Owners of small gardens want their lawn kept short without doing the mowing themselves. They need a robotic lawn mower that works alone several times a week, returns to its dock to charge, and can be left outdoors all season. Children and pets may come near it, so it has to notice obstacles, touch them gently, and stop its blades when it is lifted, tipped or stopped by hand. One adult should be able to carry it. The owner sets the cutting height without reaching underneath, and changes blades without tools.

It works with our existing dock and the boundary wire that the dock feeds. We make garden machinery: we machine, cast, press, weld, mould and paint, assemble electronics, and buy motors, batteries, bearings, springs and standard hardware from the usual suppliers.

| Need | Target or limit |
|---|---|
| Yearly volume | 30,000 |
| Lawn | up to 500 m², covered twice a week |
| Length, width, height | at most 680 × 480 × 300 mm |
| Mass | at most 12 kg |
| Cutting width | at least 180 mm |
| Cutting height | from 25 mm or lower to 50 mm or higher |
| Slope | 40 per cent, up and down |
| Battery | 18 V |
| Running time | 0.9 h at a mean draw of 55 W |
| Water and dust | IP56 for the electrical room |
| Dock contacts | two, sprung, 74 mm apart, 111 mm above the lawn; 21 V, 1.7 A |
| Touching an obstacle | noticed at a push of 30 N or less |
| Blades after stop, lift or tip | at rest within 2 s |
| Knocks in carrying and transport | 10 g on the parts inside |

## Design

**What the slope and the lawn ask**

I start with the slope, because it sizes the drive. At the 12 kg limit, a 40 per cent bank pulls back with 12 × 9.81 × 0.371 = 44 N. On wheels of 107.5 mm radius that is 4.7 N m in all. One driven wheel with a steered axle would need all of it from one gearmotor, and it couldn't turn on the spot in front of the dock. Two driven wheels need 2.35 N m each, plus about 0.6 N m if rolling through grass takes a tenth of the weight, and steer by their difference in speed. I put them at the rear and rest the nose on two casters. Four driven wheels would scrub the turf in every turn.

Each wheel gets a 42 mm planetary gearmotor rated at 3.5 N m and 30 rpm, so the mower runs at 20 m/min. With a 200 mm cut that is 4 m² a minute, or 216 m² in 0.9 h. If random paths need three passes, two coverages of 500 m² a week take 14 runs. A run and its charge last about 2.7 h, so that is some 38 h a week.

**A cutter that gives way**

A rigid steel bar, 200 × 40 × 2 mm, weighs 126 g and stores 26 J at 3,300 rpm. A swinging blade of 2.8 g, with its mass centre at 82 mm radius, carries 1.1 J. I choose three such blades on a moulded disc. They fold back from a stone, and the disc can run both ways to use both edges. The pull on each pivot is 0.0028 × 0.082 × 346² = 27.5 N. The blades are stainless 420, hardened, because they have to hold an edge in wet grass.

A 68 mm outer-rotor motor drives the disc directly, with 0.2 N m rated and 0.4 N m at the peak. Its 8 mm shaft has a flat, since a thread alone would loosen in one of the two directions.

The blade shield ends in a comb round the sides and back. Its gaps are 8 to 9 mm wide, and it reaches 7 mm below the blades. It moves with the cutter, so it guards at every height. The front stays open for the grass.

**Changing the height without moving the dock contacts**

I could raise the whole chassis on its wheels, but the charging contacts would leave their 111 mm. So only the cutter moves. Its motor stands in a PA6-GF30 cup that slides 40 mm on two 8 mm rods, and a bellows seals the cup to the tub.

One ear has two bushes, 24 mm apart between centres. The other has a slot that only stops rotation, so the rods' pitch needn't be exact. The lead screw stands 59 mm from the guiding rod. With a friction of 0.1, the drag is 2 × 0.1 × 59 / 24 = 0.49 of the lifting force, so the slide doesn't jam.

The screw is M8 × 1.25. Its lead angle of about 3 degrees holds the height without a brake. A small gearmotor at 100 rpm moves it 2.1 mm/s. The drive is rated at 100 N, against some 9 N of cutter weight and an estimated 10 N from the bellows. The screw has its own 6900 bearing, held both ways, so the motor's shaft takes no thrust.

**A sealed room under a loose skin**

A single body with a bump switch at the nose would miss contact from the side. I separate the two jobs. A PP-GF30 tub and lid enclose the battery, the drives, and the main and sensor boards, and a hood floats above them on four posts.

Each post has a close-wound spring, 13 mm outside with 2.5 mm wire, which bends in a collision. Under it a plunger rises 8 mm when the hood is lifted. Magnets and Hall sensors read both movements through the walls, so the posts need no cable holes. I estimate 4 mm of hood movement at 25 N. After about 5 mm backward or sideways the bumper meets the tub, which spares the springs.

The lid closes on an EPDM ring that is 4.3 mm high in a 3.5 mm groove, a squeeze of 19 per cent, under sixteen screws. Shaft seals guard both wheel shafts and the cutter's shaft. A membrane vent evens out the pressure.

**Materials and processes**

At 30,000 a year, injection moulds suit nearly all the large pieces. They give the hood its ribs, post seats and screw bosses in one shot, where a thermoformed skin would need them added. The price is draft of at least 0.6 degrees on deep walls, even thickness (3 mm in the skin, 4 mm in the tub) and rounded inside corners.

The hood is ASA for sunlight. Bumper and arches are PP, which takes knocks. Most small loaded mouldings are PA6-GF30. Blades are stamped and the disc hub is sintered. Stems and axles are headed and their grooves rolled.

**Wheels and their bearings**

On a climb nearly all the weight sits on the rear wheels, 52 N each at 10.6 kg. The tread's middle stands 31.5 mm outside the middle of the 6801 bearing, so this weight alone bends the 12 mm shaft with 1.6 N m, about 10 MPa. The tyre is TPE, moulded over the rim, with two staggered rows of 18 lugs. The wheel sits on a hexagonal hub and comes off with one M6 screw.

**Power, stop circuit and leads**

The battery has five cells of 4 Ah in series, 18 V and 72 Wh. Ten smaller cells with 54 Wh would cost less, but with 4 W for the wheel brakes a run takes 59 × 0.9 = 53 Wh, so they would fall short once they had lost 2 per cent of their capacity. The five lie crosswise, which makes the pack 76 mm wide instead of 100 and leaves 20 mm behind each wheel motor for its brake, where there would be 8. The pack lies between these motors under a strap and a foam pad. The stop key opens two closed contacts, and either one drops the relay that feeds all the motors. The drivers' logic is fed from before that relay, so the shorted windings can still brake the disc and the wheels.

Shorted windings alone would let the mower creep on a bank, and switched off it would have no wheel brake. So each wheel motor has a brake, 17 mm long, that springs shut without current. Through the 169:1 gear its 0.03 N m hold 5.1 N m at the wheel, against the bank's 2.1.

With the relay alone, one fault could start the disc under a hand that changes blades. A key under the tail, unscrewed by hand, therefore cuts the motors' supply. It is a sealed M12 plug that bridges two contacts. The logic's supply stays on, so that a disc still turning is braked.

The cutter's flat lead is held in a channel on the cup's wall and has a loop for the 40 mm stroke. The hood's lead has slack for the float and ends in a sealed M12 plug on the lid.

**Assembly and service**

The casters go into the tub first, then the bellows, the cutter frame and the cup. Drive units, battery, the key's socket and the boards follow. The lid comes complete with keys, speaker and vent, and the posts are fitted after it. Then come shield, disc, blades and wheels. The hood is built as a unit, plugged in, lowered on the posts and fixed by four screws from above. For service it comes off the same way, with enough lead to lift it 150 mm before unplugging. The key under the tail goes in last. Once it is out again, a blade is freed by pushing a spring plate aside with a thumb.

**Check against the brief**

- Volume: not shown. The processes suit 30,000 a year, but the cycle times of moulds and assembly have to be worked out.
- Lawn: met on paper at 38 h a week; the three passes are my assumption.
- Size: met, about 610 × 430 × 272 mm.
- Mass: met, 10.6 kg.
- Cutting width: met, 200 mm.
- Cutting height: met, 20 to 60 mm.
- Slope: missed as drawn, on an estimated centre of gravity. Torque is met, 2.1 N m for the bank and about 0.6 for rolling at 10.6 kg, against 3.5 rated. Grip is to be tested. I estimate the centre of gravity 60 mm ahead of the axle and 130 mm up. Climbing moves its line back 52 mm, so the casters carry little and a hard start could lift the nose. Rolling drag of a tenth of the weight moves the wheels' support 0.1 × 107.5 = 11 mm ahead, past the 8 mm left, so the nose lifts even in a steady climb. Descending leaves 55 per cent of the weight on the drive wheels, and braking then needs a grip of 0.73. The controller spreads each start up a bank over 2 s: reaching 0.33 m/s in that time moves the line by 2 mm more. So the centre of gravity must come forward, or the axle go back, by over 11 + 2 − 8 = 5 mm, which weighing the first mower must confirm. It backs down at 0.05 m/s at most, since wheel brakes that then snap shut can lift the centre of gravity by 0.05² / (2 × 9.81) = 0.13 mm, and 0.19 mm could tip the mower. If wet grass grips less than 0.73, or 0.76 once the centre of gravity is 5 mm farther forward, the tyres need longer lugs on a smaller rim, so that the contacts stay at 111 mm.
- Battery and running time: met, 18 V, and 72 Wh / 59 W = 1.2 h with a new pack, with 4 W allowed for the wheel brakes. That is enough down to 59 × 0.9 / 72 = 74 per cent of its capacity.
- IP56: to be tested.
- Outdoors all season: not shown. Wheel shafts and caster bearings are plain steel, so stainless ones or a rust test are due.
- Dock contacts: met, at 37 mm either side of the middle and 111 mm up; the hood's plug takes 2 A.
- Boundary wire: not shown. Its coils' place and reach have to be settled and tried with the dock.
- Obstacle: to be tested, 25 N estimated. A gentle touch isn't shown: at 0.33 m/s the mower carries 0.6 J, of which the posts take 0.08 J, so how far the sonars must slow it has to be worked out.
- Children and pets near it: missed, as the blades are open to the front.
- Blade stop: to be tested. With an estimated 0.0008 kg m², stopping in 2 s takes 0.14 N m on average, and shorted windings brake weakly at low speed.
- Knocks: to be tested. The battery strap sees 44 N.

Some weak spots remain. The blades are open to the front and from below. Bars across the shield's front must keep out a child's hand and foot. The blades' tips run only 4 mm inside the shield's wall, so a wide gap right there would let fingers reach them. The comb's own gaps already admit a small child's fingertip: they must narrow, or the wall stand farther out, before release. How far ahead the bars must stand, clear of the swinging casters, and how wide their gaps may be has to be worked out and tried in grass. The model that follows doesn't have these bars yet; its release waits for them, and for the blade-stop test, as only that stop guards the underside. The deck doesn't float over bumps. If the height drive stalls on its lower stop it may push with 300 N, which takes the lead screw's bearing cap close to its strength. That needs a stall test before the moulds are released.

design.py (build123d, millimetres) builds the pieces and their assembly, and ends with product, the parts list, where each made piece names the folder of its shop programs. Its other words: bodies: what moves as one, the first standing still; joins: how the copies of a body hold; joints: a tree, each at 0 in the pose drawn; holds_by: the pair that keeps a setting, or hand, or load; stops: copies that meet at the end of a range; loops: pins that close a linkage; couples: gears, screws, belts and cables; rolls: how it runs on the floor; springs: their two ends; cables: drawn only; order: each copy with the way it comes from, and how far; show: about six seconds of the product at work; along: threaded on before the wire is fixed; flexes: a piece that bends as the hinge; bends: pressed aside as the other moves; yearly: how many are made in a year; spec: the ratings, loads, sizes and flows of such a product; drives: what moves each axis. Part 1 of 4:

FILE: design.py
"""Robotic lawn mower with a floating hood, two drive wheels, two casters and a disc of three swinging blades.

x runs from nose to tail and is 0 on the drive axle; z is up from the lawn. Large mouldings are drawn in place, round pieces about their own z axis.
"""
import math
from functools import cache
from itertools import accumulate

from build123d import *


SIDES = (-1, 1)
WALL = 3  # of the skin, the cutter and the casters
SEAM = 0.3  # between the pieces of the skin
DRAFT = 1
LEAST_DRAFT = 0.6
CORNER_R, ROOT_R, RIB_R = 1.5, 1, 0.6  # inside a moulding: where two walls meet, at the foot of a boss, and of a rib
GATE_FLAT = 0.6  # the depth of a flat that keeps a gate's vestige off the next piece
SQUEEZED = 0.75  # the depth of an O-ring's groove, in cords
FLANGE_SEAL, SPEAKER_SEAL, POST_SEAL, VENT_SEAL, SOCKET_SEAL, SCREW_SEAL = (44, 2), (36, 1.5), (24, 1.5), (12, 1), (16, 1.5), (4.5, 1)  # O-rings: bore, cord
PILOT, CLEAR, BOSS = 2.8, 4, 8  # for the 3.5 thread-forming screw: core hole, clearance hole, boss

# Hood. Plans are half outlines (x, y) from nose to tail, each at a height.
HOOD_PLANS = {
    100: [(-374, 0), (-372, 45), (-365, 90), (-354, 123), (-336, 150), (-311, 173), (-284, 186), (-248, 193), (-200, 197), (-140, 199), (-70, 199), (0, 197), (65, 191), (115, 183), (148, 173), (168, 150), (177, 105), (183, 52), (185, 0)],
    200: [(-372, 0), (-370, 45), (-363, 90), (-352, 122), (-334, 148), (-309, 168), (-283, 179), (-248, 185), (-200, 188), (-140, 190), (-70, 190), (0, 188), (65, 182), (112, 174), (143, 163), (163, 143), (173, 102), (179, 52), (181, 0)],
}
# Roof rows: x, height of the crown, y of the crease, y and z at the foot of the shoulder.
FRONT_ROOF = [(-390, 208, 110, 176, 189), (-335, 222, 127, 182, 191), (-280, 233, 140, 186, 194), (-225, 243, 148, 189, 203), (-170, 252, 152, 191, 212), (-115, 260, 154, 191, 220), (-60, 267, 156, 190, 228), (-10, 271, 156, 188, 234), (40, 272, 156, 185, 237)]
REAR_ROOF = [(24, 274, 156, 186, 240), (68, 263, 155, 183, 224), (112, 249, 152, 177, 204), (156, 233, 146, 169, 183), (200, 216, 138, 160, 162)]
TAIL_PLANS = {160: [(185, 0), (183, 52), (177, 102), (167, 146), (148, 190)], 250: [(170, 0), (168, 52), (162, 102), (150, 146), (125, 190)]}  # the rear hood's back, which leans more
CROWN_R, TAIL_BLEND = 1550, 4  # across the roof; along its rear edge
HOOD_SEAM_X = 32
LIP_LINE = [(-390, 208.5), (-322, 205, 60), (-288, 201, 32), (-200, 106.5), (-185, 90)]  # side view (x, z, corner radius): the hood's lower edge
STRIP_LINE = [(-390, 196), (-330, 192.5, 60), (-295, 188, 38), (-220, 106), (-205, 90)]  # the light strip's lower edge
FASCIA_INSET = 2.5
STRIP_NOTCH = 24  # half the width of the strip's middle field
BADGE_X, BADGE_D, BADGE_T = -272, 78, 1.2
POSTS = [(x, s * y) for x, y in ((-238, 118), (91, 121)) for s in SIDES]
POST_HOLE_D = 16
HOOD_RIBS, HOOD_RIB_Y = {-205: 230, -160: 237, -115: 243, -70: 249, -25: 253}, 50  # x and lower edge of the cross ribs
REAR_PANEL_LINE = [(120, 128), (165, 180, 6), (200, 164)]  # side view: the rear hood's lower edge
PANEL_SCREW_YS, PANEL_SCREW_Z, PANEL_SCREW_X = (-80, 80), 132, 168

# Nose
LEDGE = [(0, 164.5), (125, 163.5, 22), (172, 100, 16), (240, 98.5)]  # front view (y, z, corner radius) of the bumper's top
LEDGE_X, LEDGE_SLOPE = -364, 0.045  # where that outline holds, and how it rises toward the tail
TRIM_T = 2.5
BUMPER_PLANS = {
    40: [(-399, 0), (-398, 48), (-395, 88), (-388, 122), (-373, 149), (-352, 171), (-326, 187), (-295, 197), (-250, 202), (-200, 205.5), (-146, 209), (-100, 211)],
    84: [(-405, 0), (-404, 48), (-400, 88), (-392, 122), (-374, 149), (-352, 171), (-326, 187), (-295, 196.5), (-250, 201.5), (-200, 205), (-146, 208), (-100, 210)],
    92: [(-395, 0), (-394, 48), (-390, 88), (-382, 120), (-370, 147), (-352, 171), (-326, 187), (-295, 196.5), (-250, 201.5), (-200, 205), (-146, 208), (-100, 210)],
    180: [(-417, 0), (-415, 48), (-409, 88), (-397, 121), (-378, 148), (-354, 172), (-327, 188), (-295, 197.5), (-250, 202.5), (-200, 206), (-146, 209), (-100, 211)],
}
SKIRT_Z, BUMPER_RISE = 51, 0.011  # lower edge at the arch, and its rise toward the nose
MOUTH, MOUTH_BLEND = [(121, 92.5, 3), (98, 150, 7)], 2  # front view (y, z, corner radius)
MOUTH_BACK = [(-380, 0), (-377, 60), (-366, 125), (-350, 170)]
SLOT_Y, SLOT_Z, SLOT_X = 49, (94, 144), -338  # the charging slot: half width, heights, back wall
CONTACT_Y, CONTACT_Z = 37, 111
SLOT_RIB = (-26, 26, 100, 103.5)  # on the back wall: y from, y to, z from, z to
SLOT_POST = (29, 3)  # the upright rib on each side of that: y, height
SONAR_Y, SONAR_Z, SONAR_X, SONAR_D, SLEEVE_D = 77, 178, -363, 18, 24
NOSE_SCREW_YS, NOSE_SCREW_Z, NOSE_SCREW_X = (-112, -40, 40, 112), 184, -343  # fascia, strip, lamp housing and hood
LIGHT_PLANE = Plane(Location((NOSE_SCREW_X + 2.5, 0, NOSE_SCREW_Z), (0, -LEAST_DRAFT, 0)) * Plane.YZ.location)  # the front of the lamp housing's flange
LAMP_FLANGE, LAMP_WALL, RESIN_T, LAMP_DEPTH = (120, -5, 26), 1.6, 3, 9  # the flange's half length, and its lower and upper edge from the screws
LAMP_ROOM = [(30, -1.4, 2), (30, 15, 2), (101, 15, 2), (101, 23.6, 2)]  # half outline (y, height over the screws) of the housing's room
SIDE_LAMP, SIDE_LAMP_W, SIDE_LAMP_T = [(-284, 186.5), (-216.5, 113)], 8, 3  # side view of its middle line, behind a leg of the strip
BUMPER_SCREW = (-352, 137, 116)  # bumper, trim and fascia
BUMPER_END_SCREW = (-158, 197)
BUMP_MAGNET_X, BUMP_MAGNET_Z, BUMP_MAGNET = -318, 124, (20, 5)
BUMP_SENSORS = [(-289, s * 14) for s in SIDES]  # both read 4 mT; a push of 4 mm from the front adds 1.7 to each, one from the side parts them by 2
BUFFER_X, BUFFER_Y, BUFFER_Z, BUFFER_D = -313.3, 20, 139, 11  # two tubes that meet the tub in a collision
SIDE_STOP = (-320, 32.5)  # the tips of two ribs on the tub, which the tubes meet after 5 mm to either side
CORD_GRIP, GRIP_SCREW = (-305, 0, 200), (9.5, 5.4)  # where the hood's lead is clamped; its boss from there, across and up

# Wheel arches and rear bumper
SKIRT_PLANS = {
    50: [(-190, 0), (-190, 120), (-175, 190), (-146, 211), (-110, 214), (-50, 215), (20, 215), (80, 214), (125, 211), (153, 203), (174, 179), (186, 138), (195, 72), (198, 0)],
    230: [(-188, 0), (-188, 115), (-173, 180), (-146, 198), (-110, 200), (-50, 201), (20, 201), (80, 199), (123, 195), (150, 188), (169, 169), (182, 135), (191, 72), (194, 0)],
}
ARCH_ROWS = {  # side view (x, z) of the arch's top face, at a distance y from the middle
    184: [(-147, 104), (-138, 152), (-108, 201), (-60, 236), (2, 249), (62, 236), (110, 203), (146, 155), (170, 116)],
    225: [(-141, 100), (-131, 144), (-100, 187), (-55, 216), (2, 226), (57, 215), (101, 187), (136, 146), (160, 104)],
}
ARCH_TAIL, REAR_LEDGE_SLOPE = (7, -12), 0.45  # the straight run (x, z) from the arch to the rear bumper's top, and that top's fall
ARCH_R, ARCH_Z, REAR_SKIRT_Z, ARCH_BLEND = 128.5, 95.5, 62, 4
ARCH_SCREWS = [(-60, 164, 241), (12, 160, 251), (58, 158, 243), (112, 154, 211)]  # x, y, height of the seat

# Key panel: u runs down the slope, v across, h out of it
KEY_PLANE = Plane(Location((70, 0, 228), (0, 15, 0)))
KEY_WINDOW = [(-67, 61, 5), (-52, 80, 5), (53, 72, 5), (62, 57, 5)]  # half outline of the hood's opening
KEY_WINDOW_H, KEY_WINDOW_TAPER, KEY_WINDOW_BEVEL = 8, 36, 3

# Drive wheels
AXLE_Z, TRACK, TYRE_W = 107.5, 372, 36
TREAD_R, LUGS, RIM_R = 101.5, 18, 97.5
SHOULDER = (2.8, 7)  # the bevel between the outer lugs: deep, wide
RING_R, COVER_R, CAP_R = 87.5, 82, 18
PETAL = [(23, 9, 3), (54, 16.5, 25), (73, 11, 5)]  # half outline of the five recesses
PETALS, PETAL_BLEND, COVER_SCREW_R = 5, 2, 55
HUB_AF, SHAFT_AF, SHAFT_D, SHAFT_PLAY = 19, 10, 12, 0.02  # the shaft slides into its bearing 6801

# Casters
SWIVEL_X, SWIVEL_Y, TRAIL, CASTER_R, CASTER_W = -267, 90, 20, 45, 40
CASTER_SCREW_R, AXLE_D, FORK_BORE = 22, 7.94, 7.86
CASTER_BUSH = (10, 10, 15, 1)  # a flanged bush for the 8 mm axle: outside, length, flange and its thickness
STEM_PLAY = 0.4  # along the stem
STEM_Z, FORK_Z = 108, 93  # undersides of the lower bearing and of the fork's crown
TOWER_Z = 139

# Chassis
TUB_WALL, TUB_CORNER_R, LID_LUG_D = 4, 2, 13  # the radius is that inside a corner
TUB = [(-302, 142, 34), (-205, 142, 20), (-180, 114, 20), (-62, 114, 20), (-40, 142, 16), (146, 142, 34)]  # half outline at the rim
RIM_Z, FLOOR_Z, SHELF_Z, DECK_Z = 150, 81, 108, 165
FLOOR_STEPS = (-216, -201, 52, 62)  # x where the floor leaves and regains the height of the shelves
RIM_W, RIM_H, GROOVE, GROOVE_H = 6.4, 6, (-0.2, 3.6), 3.5  # measured outward from the wall
LID_SCREWS = [(x, s * y) for x, y in ((-312, 50), (-299, 139), (-232, 152), (-121, 124), (-38, 151), (48, 152), (143, 139), (156, 50)) for s in SIDES]
TUB_RIBS = [  # from, to, height of the crest; mirrored
    ((66, 35), (150, 35), 124), ((66, 70), (150, 70), 124), ((96, 0), (96, 146), 125),
    ((-306, 25), (-220, 25), 124), ((-306, 90), (-220, 90), 124), ((-267, 0), (-267, 146), 125),
    ((-115, 58), (-115, 118), 116), ((-28, 56), (-28, 146), 116), ((27, 68), (27, 146), 116),
]
WELL_STAYS = [((-215, 9), (-172, 9), 106), ((-154, 45), (-154, 118), 112)]  # short ribs at the front of the cutter's well
GUARD, GUARD_FINS, GUARD_PITCH = (2, 48, 42), 19, 13  # the fins that keep a hand from the tail off the cutter: x from, x to, lower edge
LID_GUSSETS = {-150: 108, -100: 108, -15: 134, 35: 134}  # x, and how far out each reaches
SPINE = (-182, 139, 93)  # the lid's raised middle: x from, x to, half width
SPINE_Z = 222
SPEAKER, VENT, HOOD_SOCKET = (-238, 0), (-274, -46), (-274, 46)
TURRET_Z = 177  # the top of the boss that carries the hood's socket
SPEAKER_Z, SPEAKER_EARS = 160, [(0, s * 25) for s in SIDES]
SPEAKER_KERB = (34, 38.5, 4)  # inside, outside, height: keeps the water on the deck out of the sound holes
ANTENNA, ANTENNA_Z = (10, 114), 155
BATTERY, BATTERY_H = (-25, 47, 38), 42  # x from, x to, half width
BATTERY_SCREWS = [(x, s * y) for x, y in ((-34, 26), (33, 59)) for s in SIDES]
STRAP_Z = 129
BOARD_Z, BOARD_T = 132, 1.6
MAIN_BOARD = [(57, 131), (116, 131), (136, 111)]  # half outlines
MAIN_BOARD_SCREWS = [(68, 0), (129, 0)] + [(x, s * y) for x, y in ((68, 104), (124, 100)) for s in SIDES]
SENSOR_BOARD = [(-294, 62), (-249, 62, 2), (-249, 126), (-218, 126)]
SENSOR_BOARD_SCREWS = [(x, s * y) for x, y in ((-286, 54), (-225, 100)) for s in SIDES]
PLUG_Z = BOARD_Z + BOARD_T + 7  # where the leads enter their plugs on the boards
MAIN_PLUGS = {"battery": (77, -12), "left wheel": (75, -75), "right wheel": (75, 75), "cutter": (77, -42), "cutter Hall": (66, -42), "height": (77, 44), "home": (77, 18), "keys": (131, -36), "sensors": (86, 75), "isolator": (72, -56)}
VH_PITCH = 3.96  # of the power plugs' pins
ISOLATOR = (81, -56)  # the key under the tail, which bridges the motors' supply
RADIO_PLUG = (127, 46)
SENSOR_PLUGS = {"main": (-234, 62), "hood": (-276, 22), "speaker": (-262, -14)}
LIGHT_LEADS = {"hood": (0, 9), "left lamp": (-23, 9), "right lamp": (23, 9), "left sonar": (-18, 3), "right sonar": (18, 3), "contacts": (0, 3)}  # where they are soldered in: y, and height over the screws

# Drive units
PAD_Y, PAD_FOOT = (139.3, 152), 27  # the pads on the tub's walls; half the width of the square foot under each
GEAR_D, GEAR_L, DRIVE_MOTOR_D, DRIVE_MOTOR_L, GEAR_SCREW_R = 42, 45, 36, 63, 17.5  # the last 17 of the motor's length are its brake
FLANGE_SCREWS, FLANGE_T = [(a * 20, b * 20) for a in SIDES for b in SIDES], 3.5

# Cutter, at a cutting height of 50
CUTTER_X, CUTTER_TURN = -115, 40  # the lead screw stands this many degrees from straight behind the disc
HEIGHT_RANGE = (-30, 10)
WELL_R, WELL_Z, FRAME_Z = 57, 120, 121.2
FRAME_SCREW_COUNT, FRAME_SCREW_START = 8, 22.5
FRAME_SCREW_R, SHIELD_SCREW_R, MOTOR_SCREW_R, DISC_SCREW_R = 68, 31, 21, 14.5
RODS, ROD_Z, EAR_L, BUSH_D, BUSH_L = [(36, s * 43) for s in SIDES], 137, 30, 10, 6
LEAD_X, LEAD_PITCH, LIFT_MOTOR_Z, LIFT_SCREW_R = 76, 1.25, 143, 8.5
THRUST_Z, THRUST_BEARING, THRUST_SCREW_Y, THRUST_CAP_T = 149, (10, 22, 6), 17.5, 2.5  # bearing 6900 carries the lead screw both ways
LIFT_SHAFT = (4, 3, 11)  # diameter, across its two flats, length
HOME = (54, -18)
CUP_R, CUP_Z, MOTOR_Z, CUP_TOP = 42, 69.7, 83, 197
LEAD_GUARD, LEAD_GUARD_SCREW = (33.9, 35.2, 1.4, 9, 6.5), (47, 12)  # its feet and its web from the axis, the web's thickness, half widths of guard and channel; its screws, out and across
SHIELD_R, SHIELD_Z = 106, 68.5
COMB_Z, COMB_TEETH, COMB_PITCH, COMB_GAP = 43, 33, 7.5, 8  # round the sides and the back of the blades, down to 7 mm under them; the pitch in degrees
BELLOWS_T, FOLDS, FOLD_PITCH, FOLD_R = 1.2, 12, 3.7, (44.6, 55.2)
BEAD, BEAD_GROOVE = (57.2, 60, 3.2), (56.8, 61, 1.3)  # on the bellows and under the frame: r from, r to, height; squeezed by a fifth
CUFF_T, CUFF_H, CUFF_SQUEEZE = 2, 5.5, 0.4  # between the cup and the shield's collar
BELLOWS = [  # middle line (r, z): 175 mm long, for a span of 42 to 82
    (BEAD[1] - 1, WELL_Z + BELLOWS_T / 2),
    *[(FOLD_R[k % 2], WELL_Z + BELLOWS_T / 2 - FOLD_PITCH * (k + j), 1.7) for k in range(FOLDS) for j in (0, 1)],
    (CUP_R + 0.7, WELL_Z + BELLOWS_T / 2 - FOLD_PITCH * FOLDS, 1), (CUP_R + 0.7, SHIELD_Z + BELLOWS_T / 2, 0.7), (CUP_R - 2.5, SHIELD_Z + BELLOWS_T / 2),
]
DISC_R, DISC_Z, RETAINER_Z, RETAINER_T = 84, 54, 51.2, 0.8
BLADES, PIVOT_R, BLADE_Z = 3, 75, 49.85
BLADE_L, BLADE_W, BLADE_T, BLADE_ROOT, BLADE_BEVEL = 35, 18, 0.8, 10.4, 25
BLADE_EYE, BLADE_SLOT, BLADE_KEYHOLE, KEYHOLE_X = 6.25, 5.1, 9.4, 9.5
PIN_D, PIN_HEAD_D, PIN_NECK_D, PIN_NECK_Z, PIN_Z = 6, 9, 4.8, (51.4, 52.7), (48.3, 49.8, 64.5)
PIN_SHANK_D, PIN_BLANK_D, PIN_THREAD_Z, PIN_NUT_Z = 5, 4.48, 57, 57.5  # M5

# Hood posts
POST_WELL_Z, POST_LIFT, POST_SCREW_X = 138, 8, 18  # a plunger's magnet gives its sensor 86 mT seated and 7 mT lifted
POST_CAP_Y, POST_SEAT_H, POST_COLLAR_H = 15, 3.3, 9  # the cap's half width; over the deck, its screws' seats and its collar, which stands above the floor of the boot's last fold
COIL_Z, BEND_Z, BALL_Z, POST_SWING = (170, 206), 188, 220, 9
LIFT_SPRING = (18, 1, DECK_Z - POST_WELL_Z - 3)  # outside, wire, fitted length: soft, so that the nose's weight alone draws the plunger off its sensor
PLUNGER_KEY, PLUNGER_KEY_PLAY = (14.4, 1.6), 0.3  # across both keys and their width at the top, and their play in the cap's slots
BALL_R, SOCKET_R, SOCKET_T = 6.2, 6.3, 2.5  # the post's ball, and the hood's seat on it
BALL_BOSS, SOCKET_CAP_H = (6.6, 8.3), 11  # diameter and height of the boss on the ball, and the cap's top, from the ball's centre
COIL = (13, 2.5)  # outside, wire: the hood gives 1 mm on the steepest slope, and 4 mm to a push of 25 N
COIL_PITCH, SPIGOT_L, SPIGOT_TURNS, SPIGOT_RIDGE = 3, 9, 2, 0.8  # the thread that each end of the spring is screwed onto
BOOT_T, BOOT_CUFF_T, BOOT_BORES = 0.7, 1.2, (15.5, 18.1)  # wall of the folds and of the cuffs; the cuffs' bores, on head and cap
BOOT_Z, BOOT_FOLD_R, BOOT_STEP, BOOT_BENDS = (209.5, 205.4, 167.5), (13.5, 9.2), 3, 11  # top, first fold and foot; crest and root; half a fold
BREATHER_D, BREATHER_Z = 1.3, 173.3  # low in the boot's last fold: the plunger rises against no shut-in air
BOOT = [  # middle line (r, z)
    ((BOOT_BORES[0] + BOOT_T) / 2, BOOT_Z[0]), ((BOOT_BORES[0] + BOOT_T) / 2, BOOT_Z[1], 0.6),
    *[(BOOT_FOLD_R[k % 2], BOOT_Z[1] - BOOT_STEP * (k + end), 1.4) for k in range(BOOT_BENDS) for end in (0, 1)],
    ((BOOT_BORES[1] + BOOT_T) / 2, BOOT_Z[1] - BOOT_STEP * BOOT_BENDS, 0.6), ((BOOT_BORES[1] + BOOT_T) / 2, BOOT_Z[2])]

# Keys
STOP_KEY, INFO_KEY = (-34, 8, -62, -8), (-33, 7, 9, 61)  # u from, u to, v from, v to
SMALL_KEYS = [[(25, -14, 3), (48, -14, 3), (48, 14, 3), (25, 14, 3)]] + [[(25, s * 21, 3), (48, s * 21, 3), (48, s * 45, 4), (40, s * 53, 4), (25, s * 53, 3)] for s in SIDES]
KEY_CENTRES = [(-13, -35), (-13, 35), (36, 0), (36, -36), (36, 36)]
STOP_SWITCHES = [(KEY_CENTRES[0][0], KEY_CENTRES[0][1] + s * 6) for s in SIDES]
LIGHT_BAR, RAIN_SENSOR = (14.7, 18.3, -57, 57), (-42, 59)
PANEL_T, KEY_DECK_H, MAT_H, SWITCH_H, KEY_TRAVEL = 2.5, -13, -4.2, -5.9, 1.2  # the keys stand 0.4 over switches that close in 0.25
KEY_PRELOAD, RAIN_PITCH = 0.3, 2.6
KEY_SCREWS = [(u, s * v) for u, v in ((-61, 24), (-57, 63), (-22, 72), (14, 69), (51, 63), (56, 20)) for s in SIDES]  # close to the seals
GASKET_GAP, GASKET_T = 2, 3  # closed-cell foam under the panel's wall
MAT_SQUEEZE = 0.7  # of the mat's rim, by the lid and by the panel
KEY_PLUG = (-54, 0)

# Charging contacts: two pins that the dock's springs press on
CONTACT_D, CONTACT_L, CONTACT_COLLAR = 5, 15, (8, 1.5)
STUD_L, STUD_BLANK_D, STUD_NECK_L, CONTACT_GRIP, TERMINAL_T, STUD_NUT_T = 14.5, 3.55, 2, 6, 0.75, 3.2  # M4


# ---------------------------------------------------------------- outlines and plain solids


def turn_of(points):
    """1 if the points run anticlockwise, else -1."""
    return 1 if sum(a[0] * b[1] - a[1] * b[0] for a, b in zip(points, points[1:] + points[:1])) > 0 else -1


def outline(points, plane=Plane.XY):
    """A flat face through points (x, y) or (x, y, corner radius)."""
    points = points[:: turn_of(points)]
    corners, runs = [Vector(p[0], p[1]) for p in points], []
    for k, here in enumerate(corners):
        radius = points[k][2] if len(points[k]) > 2 else 0
        back, on = (corners[k - 1] - here).normalized(), (corners[(k + 1) % len(corners)] - here).normalized()
        half = math.radians(back.get_angle(on)) / 2
        reach = radius / math.tan(half)
        runs.append((here + back * reach, here + (back + on).normalized() * (radius / math.sin(half) - radius), here + on * reach) if radius else (here,))
    edges = []
    for run, following in zip(runs, runs[1:] + runs[:1]):
        if len(run) == 3:
            edges.append(Edge.make_three_point_arc(*run))
        edges.append(Edge.make_line(run[-1], following[0]))
    return plane * Face(Wire(edges))


def both(half):
    """The whole outline from its half at +y."""
    return half + [(p[0], -p[1], *p[2:]) for p in half[::-1] if p[1]]


def across(half):
    """The whole outline from its half at +x."""
    return half + [(-p[0], *p[1:]) for p in half[::-1] if p[0]]


def grown(points, by):
    """The outline moved outward, corner radii with it."""
    corners, out = [Vector(p[0], p[1]) for p in points], []
    turn = turn_of(points)
    for k, here in enumerate(corners):
        a, b = (here - corners[k - 1]).normalized(), (corners[(k + 1) % len(corners)] - here).normalized()
        new = here + Vector(a.Y + b.Y, -a.X - b.X) * (turn * by / (1 + a.dot(b)))
        radius = max(points[k][2] + by * math.copysign(1, turn * a.cross(b).Z), 0.5) if len(points[k]) > 2 else 0
        out.append((new.X, new.Y, radius) if radius else (new.X, new.Y))
    return out


def rect(x0, x1, y0, y1, radius=0):
    return [(x, y, radius) if radius else (x, y) for x, y in ((x0, y0), (x1, y0), (x1, y1), (x0, y1))]


def polar(radius, count, start=0):
    return [(radius * math.cos(a), radius * math.sin(a)) for a in (math.radians(start + 360 * k / count) for k in range(count))]


def hexagon(flats):
    return polar(flats / math.sqrt(3), 6)


def level(z):
    return Plane.XY.offset(z)


def station(x):
    """The plane across the mower at x, with coordinates (y, z)."""
    return Plane.YZ.offset(x)


def profile(points):
    """The half section (r, z) of a round piece."""
    return outline(points, Plane.XZ)


def prism(points, start, end, draft=0, plane=Plane.XY):
    """An outline at start, carried to end; draft makes it smaller there."""
    way = 1 if end > start else -1
    foot = Plane(plane.offset(start).origin, plane.x_dir, plane.z_dir * way)
    face, length = outline([(p[0], p[1] * way, *p[2:]) for p in points]), abs(end - start)
    return foot * (Solid.extrude_taper(face, (0, 0, length), draft) if draft else Solid.extrude(face, (0, 0, length)))


def side_prism(points, reach=260):
    """A side view (x, z) carried right across."""
    return prism(points, -reach, reach, plane=Plane.XZ)


def peg(at, d, start, end, draft=0, plane=Plane.XY):
    """A round boss or hole, d across at start; draft makes it smaller toward end."""
    foot = Plane(plane.from_local_coords((*at, start)), z_dir=plane.z_dir * math.copysign(1, end - start))
    length = abs(end - start)
    return Solid.make_cone(d / 2, d / 2 - length * math.tan(math.radians(draft)), length, foot) if draft else Solid.make_cylinder(d / 2, length, foot)


def spun(points):
    return Solid.revolve(profile(points), 360, Axis.Z)


def footed(at, d, wall, end, draft=DRAFT, radius=ROOT_R):
    """A round boss, d across where it stands on a wall."""
    way, reach = math.copysign(1, end - wall), d / 2 + radius + 0.1
    sunk, foot = wall - way, wall - way * 0.03
    return Pos(*at) * spun([(0, sunk), (reach, sunk), (reach, foot), (d / 2, foot, radius), (d / 2 - abs(end - wall) * math.tan(math.radians(draft)), end), (0, end)])


def pilot(at, start, end, plane=Plane.XY):
    """The cored hole for a thread-forming screw."""
    return peg(at, PILOT, start, end, LEAST_DRAFT, plane)


def seat(at, d, mouth, floor, plane=Plane.XY):
    """A bore for a press fit, with its lead-in."""
    lead_in = math.copysign(0.6, floor - mouth)
    return plane * Pos(*at) * spun([(0, mouth), (d / 2 + 0.35, mouth), (d / 2, mouth + lead_in), (d / 2, floor), (0, floor)])


def dome(radius, angle, low):
    """A ball's crown, which runs on along its tangent from angle (off the top) down to low; the ball's centre is the origin."""
    on = lambda degrees: Vector(0, 0, radius).rotate(Axis.Y, degrees)
    edge = on(angle)
    foot = Vector(edge.X + (edge.Z - low) / math.tan(math.radians(angle)), 0, low)
    rest = Wire.make_polygon([edge, foot, (0, 0, low), on(0)], close=False)
    return Solid.revolve(Face(Wire([Edge.make_three_point_arc(on(0), on(angle / 2), edge), *rest.edges()])), 360, Axis.Z)


def groove(seal, inside=None):
    """For an O-ring that is squeezed by a quarter and fills four fifths of it; inside: 0 for a plain counterbore."""
    bore, cord = seal
    return spun(rect(bore / 2 - 0.1 if inside is None else inside, bore / 2 + 1.3 * cord - (0.1 if inside is None else 0), 0, SQUEEZED * cord))


def rib(start, end, crest, foot, thickness=2.4):
    side = (Vector(*end) - Vector(*start)).normalized().rotate(Axis.Z, 90) * thickness / 2
    return prism([tuple(Vector(*p) + side * s)[:2] for p, s in ((start, -1), (end, -1), (end, 1), (start, 1))], crest, foot, -LEAST_DRAFT)


def ribbon(line, thickness):
    """The outline of a strip of even thickness along a middle line."""
    corners, edges = [Vector(p[0], p[1]) for p in line], {1: [], -1: []}
    ways = [(b - a).normalized() for a, b in zip(corners, corners[1:])]
    for k, here in enumerate(corners):
        a, b = ways[max(k - 1, 0)], ways[min(k, len(ways) - 1)]
        for side, points in edges.items():
            new = here + Vector(a.Y + b.Y, -a.X - b.X) * (side * thickness / 2 / (1 + a.dot(b)))
            points.append((new.X, new.Y, line[k][2] + side * math.copysign(thickness / 2, a.cross(b).Z)) if len(line[k]) > 2 else (new.X, new.Y))
    return edges[1] + edges[-1][::-1]


def tab(y, z, root, x0, x1, width=16):
    """A tab from x0 to x1 that comes from the height root, with an open slot for a screw at (y, z)."""
    way, half = math.copysign(1, z - root), width / 2
    tip, lean = z + 5 * way, math.tan(math.radians(LEAST_DRAFT))
    thick, thin = abs(z - root) * lean, 6 * lean
    front = [(y - half - 2 * thick, root), (y - half, tip), (y - 2.2, tip), (y - 1.9, z - 2.2 * way, 1.5), (y + 1.9, z - 2.2 * way, 1.5), (y + 2.2, tip), (y + half, tip), (y + half + 2 * thick, root)]
    return prism(front, x0 - 2, x1 + 2, plane=Plane.YZ) & side_prism([(x0 - thick, root), (x0 + thin, tip + way), (x1 - thin, tip + way), (x1 + thick, root)])


def meeting(part, a, b):
    """The part's edges that lie on the faces of both bodies."""
    return [edge for edge in part.edges() if all(body.shell().distance_to(edge @ t) < 0.01 for body in (a, b) for t in (0.3, 0.7))]


def roots(part, z):
    """The edges round all that stands on the part's level face at the height z."""
    return [edge for face in part.faces().filter_by(Plane.XY) if abs(face.center().Z - z) < 0.01 for wire in face.inner_wires() for edge in wire.edges()]


def circles(part, z):
    """The part's whole circles at the height z."""
    return [edge for edge in part.edges().filter_by(GeomType.CIRCLE) if edge.is_closed and abs(edge.arc_center.Z - z) < 0.01]


# ---------------------------------------------------------------- the skin


def bow(half, spacing, z, inset, way=None):
    """A smooth curve through a half plan and its mirror image, moved to its right by inset; way: its direction at the +y end."""
    whole = lambda points: [Vector(x, -y, z) for x, y in points[:0:-1]] + [Vector(x, y, z) for x, y in points]
    marks = [0, *accumulate((b - a).length for a, b in zip(whole(spacing), whole(spacing)[1:]))]
    through = lambda points: Edge.make_spline(points, way and [Vector(-way.X, way.Y), way], parameters=marks, scale=False)
    curve = through(whole(half))
    return through([point + Vector((t := curve.tangent_at(point)).Y, -t.X) * inset for point in whole(half)]) if inset else curve


def nose_plan(half, spacing, z, inset):
    curve = bow(half, spacing, z, inset)
    return Wire([curve, Edge.make_line(curve @ 1, curve @ 0)])


def closed_plan(half, spacing, z, inset):
    """The nose's curve and the tail's, which meet beside the wheels."""
    k = min(range(1, len(half) - 1), key=lambda k: abs(spacing[k][0]))
    way = (Vector(*half[k + 1]) - Vector(*half[k - 1])).normalized()
    return Wire([bow(half[: k + 1], spacing[: k + 1], z, inset, way), bow(half[k:][::-1], spacing[k:][::-1], z, -inset, -way)])


def leaning(plans, inset, low=35, high=290):
    """The body inside a wall that leans evenly through two plans."""
    (z0, a), (z1, b) = plans.items()
    rows = {z: [tuple(p + (q - p) * (z - z0) / (z1 - z0) for p, q in zip(u, v)) for u, v in zip(a, b)] for z in (low, high)}
    return Solid.make_loft([closed_plan(row, a, z, inset) for z, row in rows.items()], ruled=True)


@cache
def hood_wall(inset=0):
    return leaning(HOOD_PLANS, inset, 35 - inset / 10, 290 + inset / 10)


@cache
def roof(rear, inset=0):
    """All that lies under the crowned roof and its shoulders."""
    sections = []
    for x, crown, crease, foot_y, foot_z in REAR_ROOF if rear else FRONT_ROOF:
        top = crown - inset * (1.06 if rear else 1.02)
        y, z = crease - inset * 0.2, top - crease**2 / (2 * CROWN_R)
        foot_y, foot_z = foot_y - inset * 0.95, foot_z - inset * 0.4
        reach, fall = (0.55, 0.9) if rear else (0.72, 0.3)
        bulge = (foot_y - y) * reach
        edges = [Edge.make_bezier((x, -y, z), (x, 0, 2 * top - z), (x, y, z))]
        for s in SIDES:
            edges.append(Edge.make_bezier((x, s * y, z), (x, s * (y + bulge), z - bulge * fall), (x, s * foot_y, foot_z)))
            edges.append(Edge.make_line((x, s * foot_y, foot_z), (x, s * (foot_y + 70), 20 - inset)))
        edges.append(Edge.make_line((x, -foot_y - 70, 20 - inset), (x, foot_y + 70, 20 - inset)))
        sections.append(Wire(edges))
    return Solid.make_loft(sections)


@cache
def tail_cut(inset=0):
    """All that lies behind the rear hood's back."""
    curves = [bow(row, TAIL_PLANS[160], z, -inset) for z, row in TAIL_PLANS.items()]
    return Solid.make_loft([Wire([c, *Wire.make_polygon([c @ 1, c @ 1 + (90, 0), c @ 0 + (90, 0), c @ 0], close=False).edges()]) for c in curves], ruled=True)


@cache
def hood_body(rear, inset=0):
    body = (hood_wall(inset) & roof(rear, inset)).solid()
    return body.cut(tail_cut(inset)) if rear else body


@cache
def arch_body(inset=0):
    """All that lies under the top faces of the wheel arches and of the rear bumper."""
    sections = []
    for y in sorted(s * y for y in ARCH_ROWS for s in SIDES):
        points = [Vector(x, y, z) for x, z in ARCH_ROWS[abs(y)]]
        marks = list(range(len(points)))
        ways = [Edge.make_spline(points, parameters=marks).tangent_at(point) for point in points]
        points = [point + Vector(way.Z, 0, -way.X) * inset * 1.08 for point, way in zip(points, ways)]
        first, knee, floor = points[0], points[-1] + Vector(ARCH_TAIL[0], 0, ARCH_TAIL[1]), 30 - inset
        rest = [points[-1], knee, Vector(230, y, knee.Z - (230 - knee.X) * REAR_LEDGE_SLOPE), Vector(230, y, floor), Vector(first.X - 1.5, y, floor), first]
        sections.append(Wire([Edge.make_spline(points, parameters=marks), *(Edge.make_line(a, b) for a, b in zip(rest, rest[1:]))]))
    return Solid.make_loft(sections, ruled=True)


def sloped(points):
    """A front view carried along the mower at the slope of the bumper's top."""
    way = Vector(1, 0, LEDGE_SLOPE)
    return Solid.extrude(outline(points, station(LEDGE_X)).moved(Location(way * -80)), way * 330)


@cache
def ledge_body(inset=0):
    """All that lies under the bumper's top."""
    return sloped(grown(across(LEDGE + [(240, 10)]), -inset))


@cache
def bumper_body(inset=0):
    spacing = next(iter(BUMPER_PLANS.values()))
    return Solid.make_loft([nose_plan(row, spacing, z - inset * 0.5, inset) for z, row in BUMPER_PLANS.items()], ruled=True)


def under(line, by=0):
    """All that lies before and below a line of the side view."""
    return side_prism(grown([(-430, line[0][1] + 2), *line, (line[-1][0], 20), (-430, 20)], by))


def behind_seam(by):
    return side_prism([(HOOD_SEAM_X + by + 5, 120), (HOOD_SEAM_X + by - 1, 300), (260, 300), (260, 20), (HOOD_SEAM_X + by + 5, 20)])


def key_funnel(by, start):
    """The hood's sunk frame round the keys."""
    slope = math.tan(math.radians(KEY_WINDOW_TAPER))
    return Solid.make_loft([outline(grown(both(KEY_WINDOW), by + (h - KEY_WINDOW_H) * slope), KEY_PLANE.offset(h)).outer_wire() for h in (start, 42)], ruled=True)


def hood_shell(rear):
    """Front or rear hood with the key frame, the wells over the posts and the bosses for the arches. Under each well a funnel finds the post's ball."""
    mine, funnel = lambda x: (x > HOOD_SEAM_X) == rear, key_funnel(0, KEY_WINDOW_H - 2)
    posts = [Pos(*at, BALL_Z) for at in POSTS if mine(at[0])]
    bosses = [((x, s * y), z) for x, y, z in ARCH_SCREWS for s in SIDES if mine(x)]
    ceiling, frame = roof(rear, WALL), key_funnel(WALL / math.cos(math.radians(KEY_WINDOW_TAPER)), KEY_WINDOW_H)
    open_end = REAR_ROOF[0][0] if rear else FRONT_ROOF[-1][0]
    with BuildPart() as room:
        add(hood_body(rear, WALL))
        fillet(meeting(room, ceiling, tail_cut(WALL)) if rear else [edge for edge in meeting(room, ceiling, hood_wall(WALL)) if mine((edge @ 0.5).X)], CORNER_R)
        add(frame, mode=Mode.SUBTRACT)
        fillet([edge for edge in meeting(room, ceiling, frame) if abs((edge @ 0.5).X - open_end) > 1], CORNER_R)
        add([at * peg((0, 0), POST_HOLE_D + 4, -2, 60, -DRAFT).cut(dome(SOCKET_R, 60, -3)) for at in posts], mode=Mode.SUBTRACT)
        fillet(edges(Select.NEW), CORNER_R)
        add([peg(at, BOSS - 0.5, z, 280, -LEAST_DRAFT).cut(pilot(at, z, z + 32)) for at, z in bosses], mode=Mode.SUBTRACT)
        if not rear:
            (x0, z0), *_, (x1, z1) = HOOD_RIBS.items()
            add([rib((x, -145), (x, 145), z, 280, 1.4) for x, z in HOOD_RIBS.items()], mode=Mode.SUBTRACT)
            add([Solid.extrude(outline([(s * HOOD_RIB_Y + u, z0 + h) for u, h in ((-0.7, 3), (0.7, 3), (1, 30), (-1, 30))], station(x0)), (x1 - x0, 0, z1 - z0)) for s in SIDES], mode=Mode.SUBTRACT)
    with BuildPart() as shell:
        add(hood_body(rear))
        if rear:
            fillet([edge for edge in meeting(shell, roof(rear), tail_cut()) if (edge @ 0.5).Z > REAR_ROOF[-1][1]], TAIL_BLEND)
        add(funnel, mode=Mode.SUBTRACT)
        chamfer([edge for edge in meeting(shell, funnel, roof(rear)) if (edge @ 0.5).X > REAR_ROOF[0][0] + 1 or not rear], KEY_WINDOW_BEVEL)
        add(behind_seam(SEAM / 2 if rear else -SEAM / 2), mode=Mode.INTERSECT if rear else Mode.SUBTRACT)
        add(room.part, mode=Mode.SUBTRACT)
        add([at * peg((0, 0), POST_HOLE_D - 0.5, 3, 60, -DRAFT).cut(dome(SOCKET_R + SOCKET_T, 80, 0)) for at in posts], mode=Mode.SUBTRACT)
        add([at * peg((0, 0), BALL_BOSS[0] + 1.7, 3, 10, -10) for at in posts], mode=Mode.SUBTRACT)
        add(arch_body(-0.1), mode=Mode.SUBTRACT)
    return shell.part


def make_hood():
    with BuildPart() as hood:
        add(hood_shell(False))
        add(under(LIP_LINE), mode=Mode.SUBTRACT)
        add([tab(y, NOSE_SCREW_Z, 230, NOSE_SCREW_X + 4.1, NOSE_SCREW_X + 6.1) & roof(False, 1.8) for y in NOSE_SCREW_YS])
        grip, foot = (CORD_GRIP[0], CORD_GRIP[1] + GRIP_SCREW[0]), CORD_GRIP[2] + GRIP_SCREW[1]
        add(peg(grip, BOSS - 0.5, foot, 240, -LEAST_DRAFT).cut(pilot(grip, foot, foot + 16)) & roof(False, 1.8))
        add(ledge_body(-0.1) & prism(rect(-260, -120, -250, 250), 20, 130), mode=Mode.SUBTRACT)
        lever_groove = prism(rect(BADGE_X - 59, BADGE_X - 38, -1.2, 1.2), 200, 260)  # to lever the badge out; it also takes the badge's gate
        add(peg((BADGE_X, 0), BADGE_D + 0.6, 200, 260).fuse(lever_groove).cut(Pos(0, 0, -BADGE_T) * roof(False)), mode=Mode.SUBTRACT)
        lip_x, lip_z = HOOD_PLANS[200][0][0], LIP_LINE[0][1]
        add(prism(rect(lip_x + 1.8, lip_x + 8, -5, 5), lip_z - 3, lip_z - 0.2, 3), mode=Mode.SUBTRACT)  # pocket behind the lip, over the light strip's gate
    return hood.part


def make_badge():
    with BuildPart() as badge:
        add(peg((BADGE_X, 0), BADGE_D, 200, 260) & roof(False))
        add(Pos(0, 0, 0.05 - BADGE_T) * roof(False), mode=Mode.SUBTRACT)
    return badge.part


def rear_panel_zone(by, crest=0):
    """crest: by how much its highest corner is rounder."""
    start, (x, z, radius), end = REAR_PANEL_LINE
    return side_prism(grown([start, (x, z, radius + crest), end, (220, 160), (220, 60), (120, 60)], by))


def make_rear_hood():
    with BuildPart() as hood:
        add(hood_shell(True))
        add(rear_panel_zone(SEAM), mode=Mode.SUBTRACT)
    return hood.part


def make_rear_panel():
    with BuildPart() as panel:
        add(hood_wall() & rear_panel_zone(0, 4 * GATE_FLAT))  # the seam opens at the crest, for the gate
        add(hood_wall(WALL).cut(*[peg((y, PANEL_SCREW_Z), BOSS, PANEL_SCREW_X, 200, -DRAFT, Plane.YZ).cut(pilot((y, PANEL_SCREW_Z), PANEL_SCREW_X, 200, Plane.YZ)) for y in PANEL_SCREW_YS]), mode=Mode.SUBTRACT)
        add(arch_body(-0.1), mode=Mode.SUBTRACT)
        chamfer([edge for edge in meeting(panel, hood_wall(), arch_body(-0.1)) if abs((edge @ 0.5).Y) > PANEL_SCREW_YS[1]], 1.5)  # a land where the edge runs out on the arches
    return panel.part

def make_skirt():
    """Both wheel arches and the rear bumper."""
    x, y = BUMPER_END_SCREW
    foot, wall = SKIRT_Z + WALL + 0.2, leaning(SKIRT_PLANS, 0)
    opening = [(-ARCH_R - 0.5, SKIRT_Z), (-ARCH_R + 1.5, ARCH_Z + 2), (1, ARCH_Z + ARCH_R), (ARCH_R + 0.5, ARCH_Z + 6)]
    with BuildPart() as well:
        with BuildSketch(Plane.XZ):
            with BuildLine():
                ThreePointArc(*opening[1:])
                FilletPolyline(opening[3], (ARCH_R + 3, REAR_SKIRT_Z), (240, REAR_SKIRT_Z), radius=12)
                Polyline((240, REAR_SKIRT_Z), (240, 20), (-220, 20), (-220, SKIRT_Z), *opening[:2])
            make_face()
        extrude(amount=240, both=True)
    seats = [((sx, s * sy), z) for sx, sy, z in ARCH_SCREWS for s in SIDES]
    tongues = [prism(rect(sx - 11, sx + 11, *sorted((s * (sy - 11), s * 215)), 5), 270, 170, LEAST_DRAFT) for sx, sy, _ in ARCH_SCREWS for s in SIDES]
    tongues += [prism(rect(PANEL_SCREW_X - 6, 200, v - 12, v + 12, 2), 135, 95, LEAST_DRAFT) for v in PANEL_SCREW_YS]
    with BuildPart() as skirt:
        add(wall & arch_body())
        fillet([edge for edge in meeting(skirt, wall, arch_body()) if (edge @ 0.5).Z > SKIRT_Z + 30], ARCH_BLEND)
        add([peg(at, 13.5, z, z - 25, -DRAFT) for at, z in seats])
        add([tab(v, PANEL_SCREW_Z, 105, PANEL_SCREW_X - 2.5, PANEL_SCREW_X) for v in PANEL_SCREW_YS])
        add(leaning(SKIRT_PLANS, WALL, 25, 300) & arch_body(WALL), mode=Mode.SUBTRACT)
        add(hood_wall(7).cut(*tongues), mode=Mode.SUBTRACT)
        add(well.part, mode=Mode.SUBTRACT)
        add([peg(at, 8.5, z - 2.5, z - 30, -DRAFT) for at, z in seats] + [peg(at, CLEAR, z - 3, z + 1) for at, z in seats], mode=Mode.SUBTRACT)
        for s in SIDES:  # feet that reach into the bumper's ends
            add(prism([(u, s * (y + v)) for u, v in ((x - 5, -5), (-151, -5), (-148, 0), (-144.5, 0), (-144.5, 5), (x - 5, 5))], foot, foot + 3, 3))
            add(peg((x, s * y), BOSS, foot + 1, foot + 14, DRAFT))
            add([pilot((x, s * y), foot, foot + 15), prism(rect(-155, -135, s * y - 9, s * y + 9), 45, foot, 3)], mode=Mode.SUBTRACT)
    return skirt.part


def make_fascia():
    x, y, z = BUMPER_SCREW
    sonars = [(s * SONAR_Y, SONAR_Z) for s in SIDES]
    with BuildPart() as room:
        add(hood_wall(FASCIA_INSET + WALL))
        add([peg((v, NOSE_SCREW_Z), BOSS, NOSE_SCREW_X, -380, -LEAST_DRAFT, Plane.YZ).cut(pilot((v, NOSE_SCREW_Z), NOSE_SCREW_X, NOSE_SCREW_X - 18, Plane.YZ)) for v in NOSE_SCREW_YS], mode=Mode.SUBTRACT)
        add([peg(at, SLEEVE_D + 3.4, SONAR_X + 12, -380, -LEAST_DRAFT, Plane.YZ) for at in sonars], mode=Mode.SUBTRACT)
    with BuildPart() as fascia:
        add(hood_wall(FASCIA_INSET) & under(STRIP_LINE, -0.1))
        add([peg((s * y, z), 14, x + TRIM_T, x + 25, -DRAFT, Plane.YZ) for s in SIDES])
        add(room.part, mode=Mode.SUBTRACT)
        add(sloped(across([(0, 158), (112, 157, 5), (116, 93.8, 5), (128, 93), (240, 92), (240, 10)])), mode=Mode.SUBTRACT)
        add([peg(at, SLEEVE_D - 0.2, SONAR_X - 6, SONAR_X + 14, -LEAST_DRAFT, Plane.YZ) for at in sonars], mode=Mode.SUBTRACT)
        add([peg((s * y, z), 9, x + 5, x + 30, -DRAFT, Plane.YZ) for s in SIDES] + [peg((s * y, z), CLEAR, x, x + 6, 0, Plane.YZ) for s in SIDES], mode=Mode.SUBTRACT)
    return fascia.part


def make_light_strip():
    ear_top, behind = NOSE_SCREW_Z + 12.7, prism(rect(-200, 200, -50, 50), 0, 10, plane=LIGHT_PLANE)
    with BuildPart() as room:
        add(hood_wall(FASCIA_INSET + WALL))
        add([prism(rect(v - 6, v + 6, ear_top - 8, ear_top), NOSE_SCREW_X + 4, -380, -LEAST_DRAFT, Plane.YZ).cut(behind) for v in NOSE_SCREW_YS], mode=Mode.SUBTRACT)
    with BuildPart() as strip:
        add(hood_wall(FASCIA_INSET) & under(LIP_LINE, -0.1))
        add(room.part, mode=Mode.SUBTRACT)
        add(under(STRIP_LINE, 0.1), mode=Mode.SUBTRACT)
        add(sloped(rect(-240, 240, 10, 93)), mode=Mode.SUBTRACT)
        for v in NOSE_SCREW_YS:  # ears for the screws, which lean as the hood's tabs do
            ear = prism([(v - 5, ear_top - 1), (v - 5, NOSE_SCREW_Z - 5, 3), (v + 5, NOSE_SCREW_Z - 5, 3), (v + 5, ear_top - 1)], NOSE_SCREW_X + 4, NOSE_SCREW_X, 3, Plane.YZ)
            add(ear.cut(behind, peg((v, NOSE_SCREW_Z), CLEAR, NOSE_SCREW_X, NOSE_SCREW_X + 4, 0, Plane.YZ)))
        for s in SIDES:  # the two joints that mark the middle field
            joint = [(s * (STRIP_NOTCH + d + 0.4 * (h - 206)), h) for d, h in ((-0.6, 190), (0.6, 190), (0.6, 212), (-0.6, 212))]
            add(prism(joint, -380, -360, plane=Plane.YZ).cut(hood_wall(FASCIA_INSET + 0.8)), mode=Mode.SUBTRACT)
    return strip.part


def make_nose_trim():
    x, y, z = BUMPER_SCREW
    with BuildPart() as trim:
        add(bumper_body(WALL + 0.15) & ledge_body())
        add(ledge_body(TRIM_T).cut(*[tab(s * y, z, 165, x, x + TRIM_T, 14) for s in SIDES]), mode=Mode.SUBTRACT)
        add(hood_wall(FASCIA_INSET - 0.15), mode=Mode.SUBTRACT)
        add(prism(rect(-148, 0, -250, 250), 20, 200), mode=Mode.SUBTRACT)
        tip = trim.part.bounding_box().min.X + GATE_FLAT
        add(prism(rect(tip - 5, tip, -40, 40), LEDGE[0][1], LEDGE[0][1] - 10, -DRAFT), mode=Mode.SUBTRACT)  # flat for the gate
    return trim.part


def mouth(by):
    """The recess in the bumper's face and the charging slot in it."""
    back = Solid.extrude(Face(nose_plan(MOUTH_BACK, MOUTH_BACK, 60, by)), (0, 0, 120))
    recess = prism(grown(across(MOUTH), by), -420, -355, 1, Plane.YZ).cut(back)
    slot = prism(grown(rect(-SLOT_Y, SLOT_Y, *SLOT_Z, 4), by), -385, SLOT_X + by, 1.5, Plane.YZ)
    return recess.fuse(slot)


def make_bumper():
    x, y, z = BUMPER_SCREW
    end_x, end_y = BUMPER_END_SCREW
    below = lambda by: side_prism([(end_x + u, SKIRT_Z + by - BUMPER_RISE * u) for u in (-300, 100)] + [(end_x + 100, 20), (end_x - 300, 20)])
    contacts, buffers = [(s * CONTACT_Y, CONTACT_Z) for s in SIDES], [(s * BUFFER_Y, BUFFER_Z) for s in SIDES]
    with BuildPart() as room:
        add(bumper_body(WALL))
        add([mouth(WALL), below(WALL)], mode=Mode.SUBTRACT)
        add([peg((s * y, z), BOSS - 0.5, x, -400, -LEAST_DRAFT, Plane.YZ).cut(pilot((s * y, z), x, x - 32, Plane.YZ)) for s in SIDES], mode=Mode.SUBTRACT)
        add([peg(at, BOSS, SLOT_X + CONTACT_GRIP, SLOT_X, -DRAFT, Plane.YZ) for at in contacts], mode=Mode.SUBTRACT)
        add(peg((0, BUMP_MAGNET_Z), BOSS - 0.5, BUMP_MAGNET_X, SLOT_X, -DRAFT, Plane.YZ).cut(pilot((0, BUMP_MAGNET_Z), BUMP_MAGNET_X, SLOT_X + 2, Plane.YZ)), mode=Mode.SUBTRACT)
        add([peg(at, BUFFER_D, BUFFER_X, SLOT_X, -DRAFT, Plane.YZ).cut(peg(at, 6.5, BUFFER_X, SLOT_X, DRAFT, Plane.YZ)) for at in buffers], mode=Mode.SUBTRACT)
    with BuildPart() as bumper:
        add(bumper_body() & ledge_body())
        fillet([edge for edge in meeting(bumper, ledge_body(), bumper_body()) if (edge @ 0.5).X < -115], 2.4)
        add(mouth(0), mode=Mode.SUBTRACT)
        fillet(meeting(bumper, mouth(0), bumper_body()), MOUTH_BLEND)
        add([below(0), arch_body(-SEAM)], mode=Mode.SUBTRACT)
        add(room.part, mode=Mode.SUBTRACT)
        add(bumper_body(18) & prism(rect(-430, 0, -250, 250), 45, 70), mode=Mode.SUBTRACT)
        add([prism([(end_x - 2.2, s * end_y - 1.9, 1.5), (-140, s * end_y - 3), (-140, s * end_y + 3), (end_x - 2.2, s * end_y + 1.9, 1.5)], 45, 60) for s in SIDES], mode=Mode.SUBTRACT)
        add([peg(at, 4.3, SLOT_X - 1, SLOT_X + CONTACT_GRIP + 1, LEAST_DRAFT, Plane.YZ) for at in contacts], mode=Mode.SUBTRACT)
        add(prism(rect(*SLOT_RIB, 1.5), SLOT_X + 1, SLOT_X - 6, 3, Plane.YZ))
        add([prism(rect(s * SLOT_POST[0] - 1, s * SLOT_POST[0] + 1, SLOT_Z[0], SLOT_Z[1]), SLOT_X + 1, SLOT_X - SLOT_POST[1], 3, Plane.YZ) for s in SIDES])
    return bumper.part


# ---------------------------------------------------------------- drive wheels: z points outward from the middle of the tread


def make_wheel_rim():
    face, back = TYRE_W / 2 - 4, -TYRE_W / 2
    with BuildPart() as rim:
        revolve(profile([(3.3, 3), (3.3, 6), (72, 6, 2), (77.5, face, 1), (RIM_R - 0.5, face, 2), (RIM_R, back), (RIM_R - 3.2, back), (RIM_R - 4.2, face - 3, 1), (79.2, face - 3, 1), (73.6, 3, 3)]), Axis.Z)
        add([peg((0, 0), 27, back + 2, 4, -LEAST_DRAFT)] + [spun([(r - 1.3, 4), (r + 1.3, 4), (r + 1.1, back + 4), (r - 1.1, back + 4)]) for r in (38, 68)])
        fillet(edges(Select.NEW), CORNER_R)
        spoke = prism(rect(13, RIM_R - 2, -1.2, 1.2), face - 2, back + 5, LEAST_DRAFT).cut(spun([(0, 4.5), (72.8, 4.5), (78.4, face - 1.5), (78.4, 20), (0, 20)]))
        add([Rot(0, 0, angle) * spoke for angle in range(18, 360, 36)])  # ribs
        fillet(edges(Select.NEW), RIB_R)
        add(prism([(*at, 0.8) for at in hexagon(HUB_AF + 0.5)], back, 3, LEAST_DRAFT), mode=Mode.SUBTRACT)
        add(peg((0, 0), 6.6, 0, 8), mode=Mode.SUBTRACT)
        add([peg(at, CLEAR, 0, 8) for at in polar(COVER_SCREW_R, PETALS)], mode=Mode.SUBTRACT)
    return rim.part


def make_tyre():
    """The tread with its bevelled shoulder and two staggered rows of lugs."""
    half = TYRE_W / 2
    lug = [(RIM_R + 0.4, -3.6), (AXLE_Z, -1.3, 0.8), (AXLE_Z, 1.3, 0.8), (RIM_R + 0.4, 3.6)]
    with BuildPart() as tyre:
        revolve(profile([(RING_R + 1, half - 4), (RING_R + 1.2, half, 1), (TREAD_R - SHOULDER[0], half, 1.5), (TREAD_R - 0.3, half - SHOULDER[1], 2), (TREAD_R, 0), (TREAD_R - 0.5, -half, 1), (RIM_R, -half), (RIM_R - 0.5, half - 4, 2)]), Axis.Z)
        rows = prism(lug, 0, half - 0.4, 0.8), Rot(0, 0, 180 / LUGS) * prism(lug, 0, 1.2 - half, 0.8)
        add([Rot(0, 0, 360 * k / LUGS) * one for k in range(LUGS) for one in rows])
    return tyre.part


def make_wheel_ring():
    foot = TYRE_W / 2 - 4
    with BuildPart() as ring:
        revolve(profile([(COVER_R - 3.5, foot), (COVER_R - 3.5, foot + 1.5), (COVER_R + 0.35, foot + 1.5), (COVER_R + 0.45, foot + 5.5, 1.5), (RING_R - 0.1, foot + 5.5, 2.6), (RING_R, foot), (RING_R - 1.6, foot), (RING_R - 1.8, foot + 2.5, 0.6), (COVER_R + 2.1, foot + 2.5, 0.6), (COVER_R + 1.9, foot)]), Axis.Z)
    return ring.part


def cover_dome(down, radius):
    """All under the wheel cover's domed face, lowered by down."""
    height = lambda r: TYRE_W / 2 + 5 - down - 4 * (r / COVER_R) ** 2
    arc = Edge.make_three_point_arc(*[(r, 0, height(r)) for r in (5, radius / 2, radius)])
    rest = Wire.make_polygon([arc @ 1, (radius + 0.3, 0, 1 - down), (5, 0, 1 - down), arc @ 0], close=False)
    return Solid.revolve(Face(Wire([arc, *rest.edges()])), 360, Axis.Z)


def make_wheel_cover():
    wall, sunk, foot = 2.2, 4, TYRE_W / 2 - 2.5
    turns = [Rot(0, 0, 90 + 360 * k / PETALS) for k in range(PETALS)]

    def petal(by):
        sides = Solid.make_loft([outline(grown(both(PETAL), by + (z - 22) * 0.4), level(z)).outer_wire() for z in (12, 25)], ruled=True)
        return sides.cut(cover_dome(sunk + by, 90))

    with BuildPart() as room:
        add(cover_dome(wall, COVER_R - 0.4 - wall))
        add([turn * petal(wall) for turn in turns], mode=Mode.SUBTRACT)
        add([peg(at, BOSS - 0.5, 6, 25, -DRAFT).cut(pilot(at, 6, 25)) for at in polar(COVER_SCREW_R, PETALS, 126)], mode=Mode.SUBTRACT)
        add(peg((0, 0), 2 * CAP_R + 3, TYRE_W / 2 + 0.8, 30, -DRAFT), mode=Mode.SUBTRACT)
    with BuildPart() as cover:
        add(cover_dome(0, COVER_R - 0.5).cut(spun([(0, -1), (90, -1), (90, foot), (72, foot), (66, 6), (0, 6)])))
        add([turn * petal(0) for turn in turns], mode=Mode.SUBTRACT)
        fillet([edge for turn in turns for edge in meeting(cover, turn * petal(0), cover_dome(0, COVER_R - 0.5))], PETAL_BLEND)
        add(room.part, mode=Mode.SUBTRACT)
        add([peg((0, 0), 2 * CAP_R + 0.6, TYRE_W / 2 + 2.8, 30), peg((0, 0), 2 * CAP_R - 3, 5, 30)], mode=Mode.SUBTRACT)
        add(peg((0, 0), 2 * CAP_R + 4, 5, TYRE_W / 2 + 0.8), mode=Mode.SUBTRACT)
    return cover.part


CAP_Z, CAP_NECK_R, CAP_BEAD_R = TYRE_W / 2 + 2.8, CAP_R - 1.7, CAP_R - 1.05


def make_wheel_cap(neck=CAP_NECK_R):
    """Snaps into the cover with a bead, over the wheel's screw."""
    under, inside = CAP_Z, CAP_NECK_R - 1
    with BuildPart() as cap:
        revolve(profile([(0, under + 2), (CAP_R, under + 2, 0.6), (CAP_R, under), (neck, under), (neck, under - 2.04), (CAP_BEAD_R, under - 2.04), (CAP_BEAD_R, under - 2.4), (CAP_NECK_R - 0.2, under - 5), (inside, under - 5), (inside - 0.1, under + 0.2, 0.5), (0, under + 0.2)]), Axis.Z)
        add(peg((0, -CAP_R - 0.6), 3.4, under, under + 3), mode=Mode.SUBTRACT)  # notch for a screwdriver
        add(prism(rect(CAP_R - GATE_FLAT / 2, CAP_R + 1, -5, 5), under, under + 3), mode=Mode.SUBTRACT)  # flat for the gate
    return cap.part


def make_wheel_hub():
    """Hexagon adapter between the gearmotor's shaft and the wheel."""
    with BuildPart() as hub:
        with BuildSketch(level(2 - TYRE_W / 2)):
            RegularPolygon(HUB_AF / 2, 6, major_radius=False)
            fillet(vertices(), 1)
            RegularPolygon(SHAFT_AF / 2 + 0.04, 6, major_radius=False, mode=Mode.SUBTRACT)
        extrude(amount=TYRE_W / 2 + 1)
    return hub.part


# ---------------------------------------------------------------- casters


def make_caster_half():
    """Half a caster wheel, about its axle. Each half takes the other's three screws."""
    side = CASTER_W / 2 - CASTER_BUSH[3]
    tread = [(CASTER_R, 0), (CASTER_R - 0.2, 4.5, 18), (40.5, 14.5, 9), (32, side, 9), (0, side)]
    wells, bosses = polar(CASTER_SCREW_R, 3, 90), polar(CASTER_SCREW_R, 3, 30)
    with BuildPart() as half:
        revolve(profile([(0, 0), *tread]), Axis.Z)
        revolve(profile([(0, 0), (CASTER_R - WALL, 0), *grown([(0, 0), *tread], -WALL)[2:-1], (0, side - WALL)]), Axis.Z, mode=Mode.SUBTRACT)
        add(peg((0, 0), CASTER_BUSH[2], 0, side - 1, -DRAFT))
        add([peg(at, 12.5, 0, side - 1, -DRAFT) for at in wells] + [peg(at, BOSS - 0.5, 0, side - 1, -DRAFT) for at in bosses])
        add([peg(at, 8, 3, side + 1, -DRAFT) for at in wells] + [peg(at, CLEAR, 0, 4) for at in wells], mode=Mode.SUBTRACT)
        add([pilot(at, 0, side - WALL) for at in bosses] + [peg((0, 0), 9.2, 0, side, LEAST_DRAFT), seat((0, 0), CASTER_BUSH[0] - 0.05, side, side - CASTER_BUSH[1] + 0.5)], mode=Mode.SUBTRACT)
    return half.part
